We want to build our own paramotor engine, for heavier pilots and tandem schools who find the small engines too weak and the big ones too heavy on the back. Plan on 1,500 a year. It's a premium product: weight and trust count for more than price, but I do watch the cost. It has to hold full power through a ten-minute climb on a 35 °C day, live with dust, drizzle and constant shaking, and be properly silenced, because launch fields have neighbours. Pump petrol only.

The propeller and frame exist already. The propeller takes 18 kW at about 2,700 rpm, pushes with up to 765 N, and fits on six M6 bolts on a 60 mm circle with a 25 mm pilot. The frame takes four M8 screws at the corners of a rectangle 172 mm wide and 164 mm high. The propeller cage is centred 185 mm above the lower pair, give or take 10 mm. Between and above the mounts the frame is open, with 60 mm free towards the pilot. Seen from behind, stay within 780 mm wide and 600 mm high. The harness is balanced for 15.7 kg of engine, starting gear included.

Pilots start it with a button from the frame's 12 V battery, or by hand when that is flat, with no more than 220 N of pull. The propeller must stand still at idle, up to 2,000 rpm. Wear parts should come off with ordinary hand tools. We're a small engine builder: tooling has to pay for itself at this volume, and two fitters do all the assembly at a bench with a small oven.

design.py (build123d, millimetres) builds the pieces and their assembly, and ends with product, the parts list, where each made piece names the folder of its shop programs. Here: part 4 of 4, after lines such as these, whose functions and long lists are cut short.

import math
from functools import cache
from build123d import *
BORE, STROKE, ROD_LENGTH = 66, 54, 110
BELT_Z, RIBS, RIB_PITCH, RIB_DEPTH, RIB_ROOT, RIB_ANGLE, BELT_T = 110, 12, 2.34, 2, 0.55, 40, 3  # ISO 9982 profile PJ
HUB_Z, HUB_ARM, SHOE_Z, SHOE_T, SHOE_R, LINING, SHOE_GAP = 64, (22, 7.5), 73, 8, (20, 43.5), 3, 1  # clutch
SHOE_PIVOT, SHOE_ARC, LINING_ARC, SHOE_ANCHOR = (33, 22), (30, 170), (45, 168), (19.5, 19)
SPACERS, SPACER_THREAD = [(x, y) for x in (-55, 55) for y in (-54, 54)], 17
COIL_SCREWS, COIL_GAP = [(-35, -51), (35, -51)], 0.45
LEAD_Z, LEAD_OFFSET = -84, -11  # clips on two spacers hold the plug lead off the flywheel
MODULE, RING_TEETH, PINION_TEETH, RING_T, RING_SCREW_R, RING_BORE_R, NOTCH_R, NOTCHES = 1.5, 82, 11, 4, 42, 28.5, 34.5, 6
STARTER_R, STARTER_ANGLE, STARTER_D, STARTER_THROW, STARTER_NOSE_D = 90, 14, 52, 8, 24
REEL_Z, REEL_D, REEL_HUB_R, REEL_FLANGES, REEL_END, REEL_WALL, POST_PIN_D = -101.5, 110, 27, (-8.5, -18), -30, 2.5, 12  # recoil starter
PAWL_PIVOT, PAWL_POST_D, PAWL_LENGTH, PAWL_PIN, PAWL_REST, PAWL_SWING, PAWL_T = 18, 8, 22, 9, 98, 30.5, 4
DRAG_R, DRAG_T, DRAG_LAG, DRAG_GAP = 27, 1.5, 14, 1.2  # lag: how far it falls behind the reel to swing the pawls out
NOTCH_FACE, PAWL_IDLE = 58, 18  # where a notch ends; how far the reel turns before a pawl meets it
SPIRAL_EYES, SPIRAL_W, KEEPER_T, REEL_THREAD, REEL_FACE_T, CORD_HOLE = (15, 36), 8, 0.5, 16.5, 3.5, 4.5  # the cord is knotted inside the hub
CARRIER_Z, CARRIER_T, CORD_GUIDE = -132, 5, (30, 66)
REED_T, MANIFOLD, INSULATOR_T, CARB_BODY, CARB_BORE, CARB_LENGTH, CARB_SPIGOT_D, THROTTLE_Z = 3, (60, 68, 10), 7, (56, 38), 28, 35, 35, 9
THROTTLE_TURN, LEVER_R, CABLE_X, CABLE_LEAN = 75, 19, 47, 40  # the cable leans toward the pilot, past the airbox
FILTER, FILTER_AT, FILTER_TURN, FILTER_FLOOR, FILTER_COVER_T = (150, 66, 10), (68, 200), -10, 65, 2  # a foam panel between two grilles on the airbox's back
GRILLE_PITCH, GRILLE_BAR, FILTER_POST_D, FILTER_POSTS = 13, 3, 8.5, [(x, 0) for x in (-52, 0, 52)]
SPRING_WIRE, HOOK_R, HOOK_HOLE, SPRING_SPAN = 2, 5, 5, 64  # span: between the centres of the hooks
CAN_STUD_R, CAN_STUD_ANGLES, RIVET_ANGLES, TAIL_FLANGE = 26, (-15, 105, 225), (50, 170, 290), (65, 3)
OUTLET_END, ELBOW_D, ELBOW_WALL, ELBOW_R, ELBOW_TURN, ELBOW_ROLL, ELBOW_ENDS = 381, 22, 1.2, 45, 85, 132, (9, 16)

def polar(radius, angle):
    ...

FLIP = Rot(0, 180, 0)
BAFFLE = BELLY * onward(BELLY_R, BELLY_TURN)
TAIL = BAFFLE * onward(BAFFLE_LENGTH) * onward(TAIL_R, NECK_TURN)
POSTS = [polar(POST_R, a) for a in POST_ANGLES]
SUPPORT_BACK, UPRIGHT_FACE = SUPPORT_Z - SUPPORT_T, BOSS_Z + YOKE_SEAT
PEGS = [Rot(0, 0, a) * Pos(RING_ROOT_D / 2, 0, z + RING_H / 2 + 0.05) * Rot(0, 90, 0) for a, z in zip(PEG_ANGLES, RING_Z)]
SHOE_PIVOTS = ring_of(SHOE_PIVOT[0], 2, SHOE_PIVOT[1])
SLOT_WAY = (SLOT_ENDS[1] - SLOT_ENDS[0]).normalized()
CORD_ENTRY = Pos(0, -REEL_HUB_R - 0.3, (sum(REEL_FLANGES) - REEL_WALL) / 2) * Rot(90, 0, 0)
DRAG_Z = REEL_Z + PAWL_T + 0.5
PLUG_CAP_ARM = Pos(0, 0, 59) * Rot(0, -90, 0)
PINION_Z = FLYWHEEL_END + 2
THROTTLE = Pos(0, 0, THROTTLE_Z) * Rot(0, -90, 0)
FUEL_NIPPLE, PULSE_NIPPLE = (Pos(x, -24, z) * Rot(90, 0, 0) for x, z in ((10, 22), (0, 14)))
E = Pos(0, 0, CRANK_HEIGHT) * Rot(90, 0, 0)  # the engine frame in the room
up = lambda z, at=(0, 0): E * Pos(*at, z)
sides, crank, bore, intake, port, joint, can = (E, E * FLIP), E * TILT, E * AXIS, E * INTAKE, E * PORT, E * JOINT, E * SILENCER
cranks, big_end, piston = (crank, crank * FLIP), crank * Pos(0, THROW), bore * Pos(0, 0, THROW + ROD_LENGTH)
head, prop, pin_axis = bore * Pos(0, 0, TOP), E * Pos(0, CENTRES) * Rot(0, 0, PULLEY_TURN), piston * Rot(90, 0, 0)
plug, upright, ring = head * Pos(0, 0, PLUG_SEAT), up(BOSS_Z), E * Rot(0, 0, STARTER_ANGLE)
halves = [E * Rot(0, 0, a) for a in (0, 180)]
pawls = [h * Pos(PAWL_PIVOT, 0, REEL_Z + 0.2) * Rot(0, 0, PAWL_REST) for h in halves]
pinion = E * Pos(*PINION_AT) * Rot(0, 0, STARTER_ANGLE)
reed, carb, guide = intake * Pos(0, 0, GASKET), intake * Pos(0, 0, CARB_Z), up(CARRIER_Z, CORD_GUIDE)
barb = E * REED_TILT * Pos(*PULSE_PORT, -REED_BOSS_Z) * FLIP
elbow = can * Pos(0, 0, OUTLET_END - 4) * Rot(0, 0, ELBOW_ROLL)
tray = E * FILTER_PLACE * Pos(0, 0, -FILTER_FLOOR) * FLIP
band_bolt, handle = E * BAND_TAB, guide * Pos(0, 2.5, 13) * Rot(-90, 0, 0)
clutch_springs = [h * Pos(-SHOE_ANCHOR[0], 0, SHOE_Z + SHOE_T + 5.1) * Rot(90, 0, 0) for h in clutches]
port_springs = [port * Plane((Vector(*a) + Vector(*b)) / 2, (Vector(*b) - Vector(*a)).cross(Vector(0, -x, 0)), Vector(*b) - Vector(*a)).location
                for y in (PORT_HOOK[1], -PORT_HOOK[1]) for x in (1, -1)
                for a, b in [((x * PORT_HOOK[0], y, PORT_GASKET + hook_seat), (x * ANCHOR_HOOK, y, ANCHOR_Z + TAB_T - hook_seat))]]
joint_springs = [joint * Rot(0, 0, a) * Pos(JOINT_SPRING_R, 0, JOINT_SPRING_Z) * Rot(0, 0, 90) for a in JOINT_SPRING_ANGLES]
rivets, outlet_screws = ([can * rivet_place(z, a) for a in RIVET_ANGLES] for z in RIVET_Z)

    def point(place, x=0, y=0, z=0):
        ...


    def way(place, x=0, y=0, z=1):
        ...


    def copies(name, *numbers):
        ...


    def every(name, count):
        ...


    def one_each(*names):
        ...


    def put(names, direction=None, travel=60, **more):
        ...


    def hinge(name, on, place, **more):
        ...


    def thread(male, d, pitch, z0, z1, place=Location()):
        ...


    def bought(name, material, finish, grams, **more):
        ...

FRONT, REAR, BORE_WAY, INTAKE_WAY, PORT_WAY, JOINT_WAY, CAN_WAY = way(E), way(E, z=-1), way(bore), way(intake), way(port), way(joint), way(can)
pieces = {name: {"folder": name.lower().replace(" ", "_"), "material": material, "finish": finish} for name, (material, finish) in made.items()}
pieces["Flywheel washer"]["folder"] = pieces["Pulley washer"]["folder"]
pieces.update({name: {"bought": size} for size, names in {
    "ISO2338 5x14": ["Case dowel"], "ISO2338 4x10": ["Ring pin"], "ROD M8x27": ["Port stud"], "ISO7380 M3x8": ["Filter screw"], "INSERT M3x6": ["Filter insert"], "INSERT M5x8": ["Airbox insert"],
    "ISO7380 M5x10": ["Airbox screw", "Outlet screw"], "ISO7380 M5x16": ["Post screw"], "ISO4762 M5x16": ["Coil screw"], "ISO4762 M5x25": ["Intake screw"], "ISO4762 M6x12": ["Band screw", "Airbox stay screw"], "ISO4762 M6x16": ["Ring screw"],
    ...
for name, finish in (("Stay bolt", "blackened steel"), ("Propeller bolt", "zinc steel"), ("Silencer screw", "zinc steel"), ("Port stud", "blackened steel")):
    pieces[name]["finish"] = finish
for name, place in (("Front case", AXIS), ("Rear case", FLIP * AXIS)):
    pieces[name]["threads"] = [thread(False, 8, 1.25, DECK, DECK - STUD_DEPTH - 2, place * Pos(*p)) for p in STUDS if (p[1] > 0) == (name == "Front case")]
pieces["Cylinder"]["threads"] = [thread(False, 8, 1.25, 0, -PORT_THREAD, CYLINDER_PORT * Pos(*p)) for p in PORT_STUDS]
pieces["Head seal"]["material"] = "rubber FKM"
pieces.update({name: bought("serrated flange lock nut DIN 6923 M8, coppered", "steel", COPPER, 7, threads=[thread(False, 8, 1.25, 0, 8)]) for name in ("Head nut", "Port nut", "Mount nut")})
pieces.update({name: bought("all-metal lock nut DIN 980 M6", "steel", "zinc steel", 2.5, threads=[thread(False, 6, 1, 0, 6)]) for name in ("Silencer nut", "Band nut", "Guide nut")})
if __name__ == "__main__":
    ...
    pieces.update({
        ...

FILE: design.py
        "Rewind spring": bought("spiral rewind spring 8 x 0.5 x 1600, wound 2.5 turns at rest", "spring steel", "steel", 50, flexible=True),
        "Starter cord": bought("starter cord 4 mm x 1.5 m", "polyester cord", "#303030 plastic", 18, flexible=True),
        "Cord guide": bought("fairlead eye bolt M6 x 13", "stainless steel 304", "stainless steel", 11, threads=[thread(True, 6, 1, 0, -13)]),
        "Starter handle": bought("starter handle", "PP", "black plastic", 25),
        "Shoe lining": bought("friction lining strip 8 x 3", "phenolic laminate", "#6b4a2b plastic", 4.5),
        "Shoe pivot": bought("shoulder screw DIN 923 M6 x 10 x 9", "steel", "blackened steel", 9, threads=[thread(True, 6, 1, 0, -9)]),
        "Anchor pin": bought("grooved spring anchor pin DIN 1469 4 x 16", "steel", "steel", 1.5),
        "Clutch spring": bought("extension spring 1.6 x 8, free length 39.5, fitted 44", "spring steel", "steel", 5, flexible=True),
        "Exhaust spring": bought("exhaust extension spring 2 x 12, free length 68, fitted 76", "stainless spring steel 301", "#2a2a2a paint", 16, flexible=True),
        "Belt": bought("ribbed belt 12 PJ 483", "rubber EPDM", "#4c4c4c plastic", 55),
        "Silencer sleeve": bought("carbon fibre tube 70 x 1", "carbon fibre", "#242222 plastic", 120),  # cut to length, and drilled through the caps at assembly
        "Silencer core": bought("perforated stainless tube 28 x 0.8", "stainless steel 304", "stainless steel", 150),
        "Silencer packing": bought("glass wool silencer mat 28 thick, squeezed to 20", "glass wool felt", "#d8d2c0 plastic", 120),
        "Rivet": bought("blind rivet ISO 15983 4 x 8", "stainless steel 304", "stainless steel", 1, set=True),
        "Band liner": bought("silicone strap liner profile, 20 wide", "silicone", "black rubber", 20),
    })

    SHOE_LIFT = math.degrees(SHOE_GAP / SHOE_PIVOT[0])
    HOOK_TABS = one_each("Top hook tab", "Front hook tab", "Rear hook tab")
    product = {
        "name": "Paramotor engine",
        "yearly": 1500,
        "part_of": "paramotor",
        "stands": False,
        "mounted": every("Frame mount", 4),
        "pieces": pieces,
        "bodies": {
            "frame": one_each("Rear case"),
            "crank": one_each("Front crank", "Rear crank", "Crankpin", "Clutch hub", "Drum spacer", "Flywheel", "Flywheel washer", "Starter ring") + every("Ring screw", 3)
            + [c for name in ("Thrust washer", "Main bearing inner", "Drum bearing inner", "Key", "Crank nut", "Ring pin", "Shoe pivot", "Shoe washer") for c in every(name, 2)],
            "rod": one_each("Connecting rod", "Big end cage", "Small end cage"),
            "piston": one_each("Piston", "Piston pin") + every("Piston ring", 2) + every("Ring peg", 2) + every("Pin clip", 2),
            **{f"shoe {n}": [f"{name}-{n}" for name in ("Clutch shoe", "Shoe lining", "Clutch spring")] + copies("Anchor pin", 2 * n - 1, 2 * n) for n in (1, 2)},
            "drum": one_each("Clutch drum", "Drum circlip", "Pulley cap") + every("Drum bearing outer", 2),
            "propeller": one_each("Large pulley", "Pulley circlip", "Propeller plate") + every("Pulley bearing outer", 2) + every("Propeller bolt", 6),
            "reel": one_each("Starter reel", "Starter cord", "Spring keeper"),
            "drag": one_each("Drag plate"),
            **{f"pawl {n}": [f"Pawl-{n}", f"Pawl pin-{n}"] for n in (1, 2)},
            "handle": one_each("Starter handle"),
            "pinion": one_each("Starter pinion"),
            "throttle": one_each("Throttle"),
        },
        # Every screw and stud without a lock nut is set with threadlocker; the case joint and the silencer's caps close on sealant
        "joins": [
            *[[f"{a}-1", f"{b}-1", kind] for kind, pairs in {
                "press": [("Crankpin", "Front crank"), ("Crankpin", "Rear crank"), ("Reel post", "Starter carrier"), ("Spring pin", "Starter carrier"),
                          ("Plug cap", "Plug insulator"), ("Air filter", "Airbox rear"), ("Airbox insert", "Airbox rear"), ("Silencer core", "Silencer packing"), ("Silencer packing", "Silencer sleeve")],  # the wool is wound on the core and stuffed into the sleeve
                "snap": [("Pulley cap", "Clutch drum"), ("Drum circlip", "Clutch drum"), ("Pulley circlip", "Large pulley"), ("Intake sleeve", "Airbox rear"), ("Intake sleeve", "Airbox front")],
                "clamp": [("Upright", "Eccentric shaft"), ("Hose clamp", "Intake sleeve"), ("Intake sleeve", "Carburettor"), ("Silencer band", "Band liner")],
                "linked": [("Starter cord", "Starter reel")],
                "weld": [("Airbox front", "Airbox rear"), ("Port spigot", "Port flange"), ("Header front", "Header rear"), ("Chamber front", "Chamber rear"),  # hot plate for the airbox, TIG for the rest
                         *[(f"Header {half}", end) for half in ("front", "rear") for end in ("Port sleeve", "Header spigot")],
                         *[(f"Chamber {half}", end) for half in ("front", "rear") for end in ("Chamber sleeve", "Tail pipe")],
                         ("Top hook tab", "Header front"), ("Front hook tab", "Header front"), ("Rear hook tab", "Header rear"), ("Tail flange", "Tail pipe"), ("Outlet elbow", "Outlet cap"),
                         *[(f"{tab} tab", "Chamber rear") for tab in ("Lower mount", "Upper mount", "Outer mount", "Band")]],
            }.items() for a, b in pairs],
            *[join for n, half in ((1, "Front"), (2, "Rear")) for join in (
                [f"Main bearing outer-{n}", f"{half} case-1", "press"], [f"Crank seal-{n}", f"{half} case-1", "press"], [f"Main bearing inner-{n}", f"{half} crank-1", "press"],
                [f"Support dowel-{n}", "Rear case-1", "press"], [f"Ring pin-{n}", "Flywheel-1", "press"], [f"Header doubler-{n}", f"Header {half.lower()}-1", "weld"],
                [f"Case dowel-{n}", "Rear case-1", "press"], [f"Ring peg-{n}", "Piston-1", "press"], [f"Piston ring-{n}", "Piston-1", "snap"], [f"Pin clip-{n}", "Piston-1", "snap"],
                [f"Drum bearing outer-{n}", "Clutch drum-1", "press"],
                [f"Pulley bearing outer-{n}", "Large pulley-1", "press"], [f"Pulley bearing inner-{n}", "Eccentric shaft-1", "press"],
                [f"Shoe lining-{n}", f"Clutch shoe-{n}", "glue"], [f"Pawl pin-{n}", f"Pawl-{n}", "press"], [f"Lead clip-{n}", f"Starter spacer-{n}", "clamp"], [f"Spring anchor-{n}", f"Header {half.lower()}-1", "weld"])],
            *[[f"Filter insert-{n}", "Airbox rear-1", "press"] for n in range(1, 4)],
            *[[f"Anchor pin-{n}", f"Clutch shoe-{(n + 1) // 2}", "press"] for n in range(1, 5)],
            *[[f"Chamber hook tab-{n}", f"Chamber {half}-1", "weld"] for n, half in ((1, "front"), (2, "front"), (3, "rear"))],
            *[[f"Rivet-{n}", "Silencer sleeve-1", "stake"] for n in range(1, 4)],
        ],
        "joints": [
            hinge("crank", "frame", E),
            hinge("rod", "crank", big_end),
            {"name": "piston", "type": "slide", "on": "frame", "moves": "piston", "at": point(piston), "axis": BORE_WAY, "range": [-STROKE, 0]},
            *[hinge(f"shoe {n + 1}", "crank", crank * Pos(*p, SHOE_Z) * FLIP, range=[0, SHOE_LIFT]) for n, p in enumerate(SHOE_PIVOTS)],
            hinge("drum", "frame", up(BELT_Z)),
            hinge("propeller", "frame", prop * Pos(0, 0, BELT_Z)),
            hinge("reel", "frame", up(REEL_Z)),  # five turns, from the handle at its guide to the end of the cord
            hinge("drag", "reel", up(DRAG_Z), range=[-DRAG_LAG, 0], holds_by=["Wave washer-1", "Drag plate-1"]),
            *[hinge(f"pawl {n + 1}", "reel", p) for n, p in enumerate(pawls)],
            hinge("handle", "frame", handle, slack=True),  # it is also pulled out 1.2 m on its cord
            {"name": "pinion", "type": "turn-slide", "on": "frame", "moves": "pinion", "at": point(pinion, z=PINION_Z), "axis": REAR, "range": [0, STARTER_THROW]},
            hinge("throttle", "frame", carb * THROTTLE, range=[0, THROTTLE_TURN]),
        ],
        "loops": [
            {"between": ["rod", "piston"], "at": point(piston), "axis": FRONT},
            *[{"between": ["drag", f"pawl {n + 1}"], "type": "slot", "at": point(p, PAWL_PIN, 0, PAWL_T + 1), "axis": FRONT, "along": way(h, *SLOT_WAY)} for n, (p, h) in enumerate(zip(pawls, halves))],
        ],
        "couples": [{"follows": "propeller", "drive": "drum", "between": ["Large pulley-1", "Clutch drum-1"], "belt": "Belt-1"}],
        "stops": [stop for n in (1, 2) for stop in ({"joint": f"shoe {n}", "at": 0, "between": [f"Clutch shoe-{n}", "Clutch hub-1"]}, {"joint": f"shoe {n}", "at": SHOE_LIFT, "between": [f"Shoe lining-{n}", "Clutch drum-1"]})],
        "springs": [
            *[{"copy": f"Clutch spring-{n}", "from": [f"shoe {n}", point(p, z=-SHOE_ANCHOR[1])], "to": [f"shoe {3 - n}", point(p, z=SHOE_ANCHOR[1])]} for n, p in enumerate(clutch_springs, 1)],
            {"copy": "Rewind spring-1", "from": ["frame", point(E, SPIRAL_EYES[0], 0, CARRIER_Z + 5)], "to": ["reel", point(E, SPIRAL_EYES[1], 0, CARRIER_Z + 5)]},
            *[{"copy": f"Exhaust spring-{n}", "from": ["frame", point(p, z=-SPRING_SPAN / 2 - HOOK_R)], "to": ["frame", point(p, z=SPRING_SPAN / 2 + HOOK_R)]} for n, p in enumerate(port_springs + joint_springs, 1)],
        ],
        "cables": [
            *[{"d": 0.8, "finish": "stainless steel", "through": [["frame", point(p, z=z), way(p)] for z in ends]}
              for springs, ends in ((port_springs, (-30, 32)), (joint_springs, (-32.5, 32.5))) for p in springs],  # safety wires, drawn from tab to tab; their ends are tied through the hook holes
            {"d": 6, "finish": "#3a3032 rubber", "through": [["frame", point(plug * PLUG_CAP_ARM, z=39.5), way(plug * PLUG_CAP_ARM)], *[["frame", point(E, *p), way(E, *d)] for p, d in (
                ((-196, 179, 0), (1, 0, 0)), ((-110, 149, -5), (1, -0.6, 0)), ((-68, 110, -15), (1, -0.2, -0.2)), ((-30, 108, -50), (0.4, -0.2, -1)), ((-40, 94, -82), (-1, -0.6, -0.3)),
                *[((x + LEAD_OFFSET, y, LEAD_Z), (0, -1, 0)) for x, y in SPACERS[1::-1]], ((-48, -72, -85), (1, 0, 0)), ((-23, -67, -86), (1, 0.1, 0)))]]},  # plug lead
            {"d": 2.5, "finish": "black rubber", "through": [["frame", point(E, *COIL_SCREWS[1], SUPPORT_BACK - 13), REAR], ["frame", point(E, *POSTS[3], SUPPORT_BACK - 8), FRONT]]},  # earth lead from the coil to the case, past the anodised support
            {"d": 7, "finish": "black rubber", "through": [["frame", point(barb, z=5), way(barb)], ["frame", point(barb, 0, 30, 28), INTAKE_WAY], ["frame", point(carb * PULSE_NIPPLE, z=3), FRONT]]},  # pulse hose
            {"d": 4, "finish": "#303030 plastic", "through": [["frame", point(E, *polar(REEL_D / 2 - 9, 22), REEL_Z + CORD_ENTRY.position.Z), way(E, *polar(1, 112), 0)], *[[body, point(handle, z=z), way(handle)] for body, z in (("frame", -2.5), ("handle", 36))]]},
        ],
        "order": [
            put("Rear case"), put(["Main bearing inner-2", "Main bearing outer-2"], FRONT), put(every("Case dowel", 2), FRONT),
            {"group": "crank", "steps": [put("Rear crank"), put("Crankpin", FRONT), put("Thrust washer-2", FRONT), put("Big end cage", FRONT), put("Connecting rod", FRONT),
                                         put("Thrust washer-1", FRONT), put("Front crank", FRONT), put("Small end cage", FRONT)]},
            put("@crank", FRONT, 120),
            {"group": "front case", "steps": [put("Front case"), put(["Main bearing inner-1", "Main bearing outer-1"], REAR)]},
            put("@front case", FRONT, 140), put(every("Case screw", 6), REAR, 90), put("Crank seal-1", FRONT, 100), put("Crank seal-2", REAR), put("Pulse barb", REAR),
            {"group": "piston", "steps": [put("Piston"), *[put(f"Ring peg-{n}", way(piston * p), 10) for n, p in enumerate(PEGS, 1)], put("Piston ring-2", BORE_WAY, 20), put("Piston ring-1", BORE_WAY, 20), put("Pin clip-1", REAR, 20)]},
            put("@piston", BORE_WAY), put("Piston pin", FRONT, 70), put("Pin clip-2", FRONT, 20),
            put(every("Cylinder stud", 4), BORE_WAY, 130), put("Base gasket", BORE_WAY, 150), put("Cylinder", BORE_WAY, 160),
            put("Head seal", BORE_WAY), put("Cylinder head", BORE_WAY), put(every("Head nut", 4), BORE_WAY), put(one_each("Spark plug", "Plug insulator"), BORE_WAY), put("Plug cap", BORE_WAY),
            {"group": "support", "steps": [put("Engine support"), put(every("Starter spacer", 4), REAR), put(every("Spacer screw", 4), FRONT), put(every("Lead clip", 2), REAR)]},
            put(every("Support dowel", 2), REAR), put("@support", REAR), put(every("Support screw", 4), REAR), put("Airbox stay", REAR, 80), put(every("Airbox stay screw", 2), REAR),
            put(every("Frame mount", 4), REAR), put("Exhaust bracket", REAR), put(every("Bracket washer", 2), REAR), put(every("Bracket screw", 2), REAR),
            put(one_each("Starter motor", "Starter pinion"), FRONT, 230), put("Earth tab", FRONT, 150), put(every("Starter bolt", 2), FRONT, 150),
            {"group": "flywheel", "steps": [put("Flywheel"), put(every("Ring pin", 2), REAR)]},
            put("Key-2", path=[way(crank, 0, 6, 0), way(E, z=-60)]), put("@flywheel", REAR), put("Flywheel washer", REAR), put("Crank nut-2", REAR),
            put(one_each("Coil iron", "Ignition coil"), REAR), put(every("Coil screw", 2), REAR), put("Starter ring", REAR), put(every("Ring screw", 3), REAR),
            {"group": "recoil starter", "steps": [
                put("Starter carrier"), put("Reel post", FRONT), put("Post washer-1", REAR), put("Post screw-1", REAR), put("Spring pin", FRONT), put("Cord guide", FRONT), put("Guide nut", REAR), put("Rewind spring", FRONT),
                put("Spring keeper", FRONT), put("Starter reel", FRONT), put("Starter cord", in_place="wound"), put("Starter handle", way(E, 0, 1, 0)),
                *[step for n in (1, 2) for step in ({"group": f"pawl {n}", "steps": [put(f"Pawl-{n}"), put(f"Pawl pin-{n}", FRONT)]}, put(f"@pawl {n}", FRONT))],
                put("Drag plate", FRONT), put("Wave washer", FRONT), put("Post washer-2", FRONT), put("Post screw-2", FRONT)]},
            put("@recoil starter", REAR), put(every("Carrier screw", 4), REAR),
            put("Reed gasket-1", INTAKE_WAY), put(["Reed block-1", *every("Reed petals", 2)], INTAKE_WAY), put("Reed gasket-2", INTAKE_WAY), put("Intake flange", INTAKE_WAY), put(every("Intake screw", 4), INTAKE_WAY),
            put("Carburettor gasket-1", INTAKE_WAY), put("Carburettor insulator", INTAKE_WAY), put("Carburettor gasket-2", INTAKE_WAY),
            put(one_each("Carburettor", "Throttle"), INTAKE_WAY), put(every("Carburettor screw", 2), INTAKE_WAY, 80),
            put("Upright", FRONT, 90), put("Starter stay", FRONT), put(every("Yoke screw", 2) + every("Upright screw", 2) + ["Stay bolt-1"], FRONT),
            put("Key-1", path=[way(crank, 0, 6, 0), way(E, z=70)]),
            {"group": "clutch", "steps": [put("Clutch hub"), put(every("Clutch shoe", 2), FRONT), put(every("Shoe lining", 2), FRONT), put(every("Anchor pin", 4), FRONT),
                                          put(every("Shoe washer", 2), FRONT), put(every("Shoe pivot", 2), FRONT), put(every("Clutch spring", 2), in_place="opened")]},
            put("@clutch", FRONT, 80), put("Drum spacer", FRONT),
            {"group": "drum", "steps": [put("Clutch drum"), *[put([f"Drum bearing inner-{n}", f"Drum bearing outer-{n}"], FRONT) for n in (1, 2)], put("Drum circlip", FRONT)]},
            put("@drum", FRONT, 80), put("Crank nut-1", FRONT), put("Pulley cap", FRONT),  # the nut clamps the inner rings, which slide onto the crank
            put("Eccentric shaft", FRONT, 100), put(every("Pinch screw", 2), way(E, -1, 0, 0)),

            {"group": "pulley", "steps": [put("Large pulley"), put("Pulley washer", REAR), *[put([f"Pulley bearing inner-{n}", f"Pulley bearing outer-{n}"], REAR) for n in (2, 1)], put("Pulley circlip", REAR)]},
            put("@pulley", FRONT), put("Pulley screw", FRONT), put("Belt", in_place="wound"), put("Propeller plate", FRONT), put(every("Propeller bolt", 6), FRONT),
            put(every("Port stud", 2), PORT_WAY), put("Port gasket", PORT_WAY),
            {"group": "stub", "steps": [put("Port flange"), put("Port spigot", PORT_WAY)]},
            put("@stub", PORT_WAY), put(every("Port nut", 2), PORT_WAY), put("Port bush", PORT_WAY),
            {"group": "header", "steps": [put("Header rear"), put("Header front", FRONT), put("Port sleeve", way(port, z=-1)), put("Header spigot", JOINT_WAY),
                                          put(["Spring anchor-1", "Header doubler-1", *HOOK_TABS[:2]], FRONT), put(["Spring anchor-2", "Header doubler-2", HOOK_TABS[2]], REAR)]},
            put("@header", PORT_WAY), put("Joint bush", JOINT_WAY),

            {"group": "chamber", "steps": [
                put("Chamber rear"), put("Chamber front", FRONT), put("Chamber sleeve", way(joint, z=-1)), put("Tail pipe", way(E * TAIL)), put("Tail flange", CAN_WAY),
                put(copies("Chamber hook tab", 1, 2), FRONT), put(["Chamber hook tab-3", *one_each("Lower mount tab", "Upper mount tab", "Outer mount tab", "Band tab")], REAR),
                put(copies("Mount nut", 1, 3), FRONT), put("Mount nut-2", way(E * BAFFLE, 1, 0, 0)), put(every("Exhaust mount", 3), REAR),
                {"group": "silencer", "steps": [
                    put("Inlet cap"), put(every("Silencer screw", 3), CAN_WAY), put("Silencer sleeve", CAN_WAY), put("Silencer core", CAN_WAY, 380), put("Silencer packing", CAN_WAY, 380), put("Outlet ring", CAN_WAY),
                    put("Band liner", CAN_WAY, 130), put("Silencer band", CAN_WAY, 130),
                    {"group": "outlet", "steps": [put("Outlet cap"), put("Outlet elbow", CAN_WAY)]}, put("@outlet", CAN_WAY), *[put(f"Rivet-{n}", way(p)) for n, p in enumerate(rivets, 1)], *[put(f"Outlet screw-{n}", way(p)) for n, p in enumerate(outlet_screws, 1)]]},
                put("@silencer", path=[way(can, z=16), way(can, 120, 0, 0)]),
                *[put(f"Silencer {name}-{n}", path=[way(can, z=-14), way(can, *polar(80, a + turn), 0)]) for name in ("washer", "nut") for n, (a, turn) in enumerate(zip(CAN_STUD_ANGLES, (0, 0, 45)), 1)],
                put("Band nut", path=[way(can, z=-35), way(E, z=-90)]), put("Band screw", REAR)]},
            put("@chamber", path=[way(joint, z=20), way(E, z=240)]), put(copies("Bracket washer", 3, 4), REAR), put(["Lower mount screw-1", *every("Mount screw", 2)], REAR),
            put(copies("Exhaust spring", 1, 2, 5, 6), FRONT), put(copies("Exhaust spring", 3, 4, 7), REAR),
            {"group": "airbox", "steps": [put("Airbox rear"), put("Airbox front", FRONT), put("Intake sleeve", way(intake, z=-1)), put("Hose clamp", way(intake, z=-1)),
                                          put("Airbox insert", REAR), put(every("Filter insert", 3), REAR), put("Air filter", REAR), put("Filter cover", REAR), put(every("Filter screw", 3), REAR)]},
            put("@airbox", INTAKE_WAY, 120), put("Airbox screw", REAR),
        ],
        "show": [
            {"move": {"pinion.slide": STARTER_THROW}, "seconds": 0.2},
            {"move": {"pinion.turn": 360 * RING_TEETH / PINION_TEETH, "crank": 360}, "seconds": 0.7, "steady": True},
            {"move": {"pinion.slide": 0}, "seconds": 0.2},
            {"move": {"drag": -DRAG_LAG, "reel": DRAG_LAG}, "seconds": 0.2},
            {"move": {"reel": PAWL_IDLE}, "seconds": 0.1},
            {"move": {"reel": 360 + PAWL_IDLE, "crank": 720}, "seconds": 0.7, "steady": True},
            {"move": {"drag": 0, "reel": 360, "crank": 726}, "seconds": 0.1},
            {"move": {"reel": 0, "crank": 1260, "throttle": THROTTLE_TURN}, "seconds": 0.8, "steady": True},
            {"move": {"shoe 1": SHOE_LIFT, "shoe 2": SHOE_LIFT, "crank": 1440}, "seconds": 0.3, "steady": True},
            {"move": {"crank": 3600, "drum": 2160}, "seconds": 3, "steady": True},
        ],
        "carries": [{"on": ["Large pulley-1"], "newtons": 765, "way": REAR}],
        "spec": {
            "size": [690, None, 530], "grams": 15700, "volts": 12, "mates": [["Large pulley-1", "PCD 60"]],
            "loads": [{"joint": "propeller", "newton_metres": 65}],
            "flows": [{"of": "exhaust gas", "in": point(port, z=5), "out": point(elbow, z=ELBOW_ENDS[0]), "bore": 19},
                      {"of": "air", "in": point(tray, GRILLE_PITCH / 2, FILTER[1] / 4, -20), "out": point(carb, z=CARB_LENGTH), "bore": 27}],
        },
    }
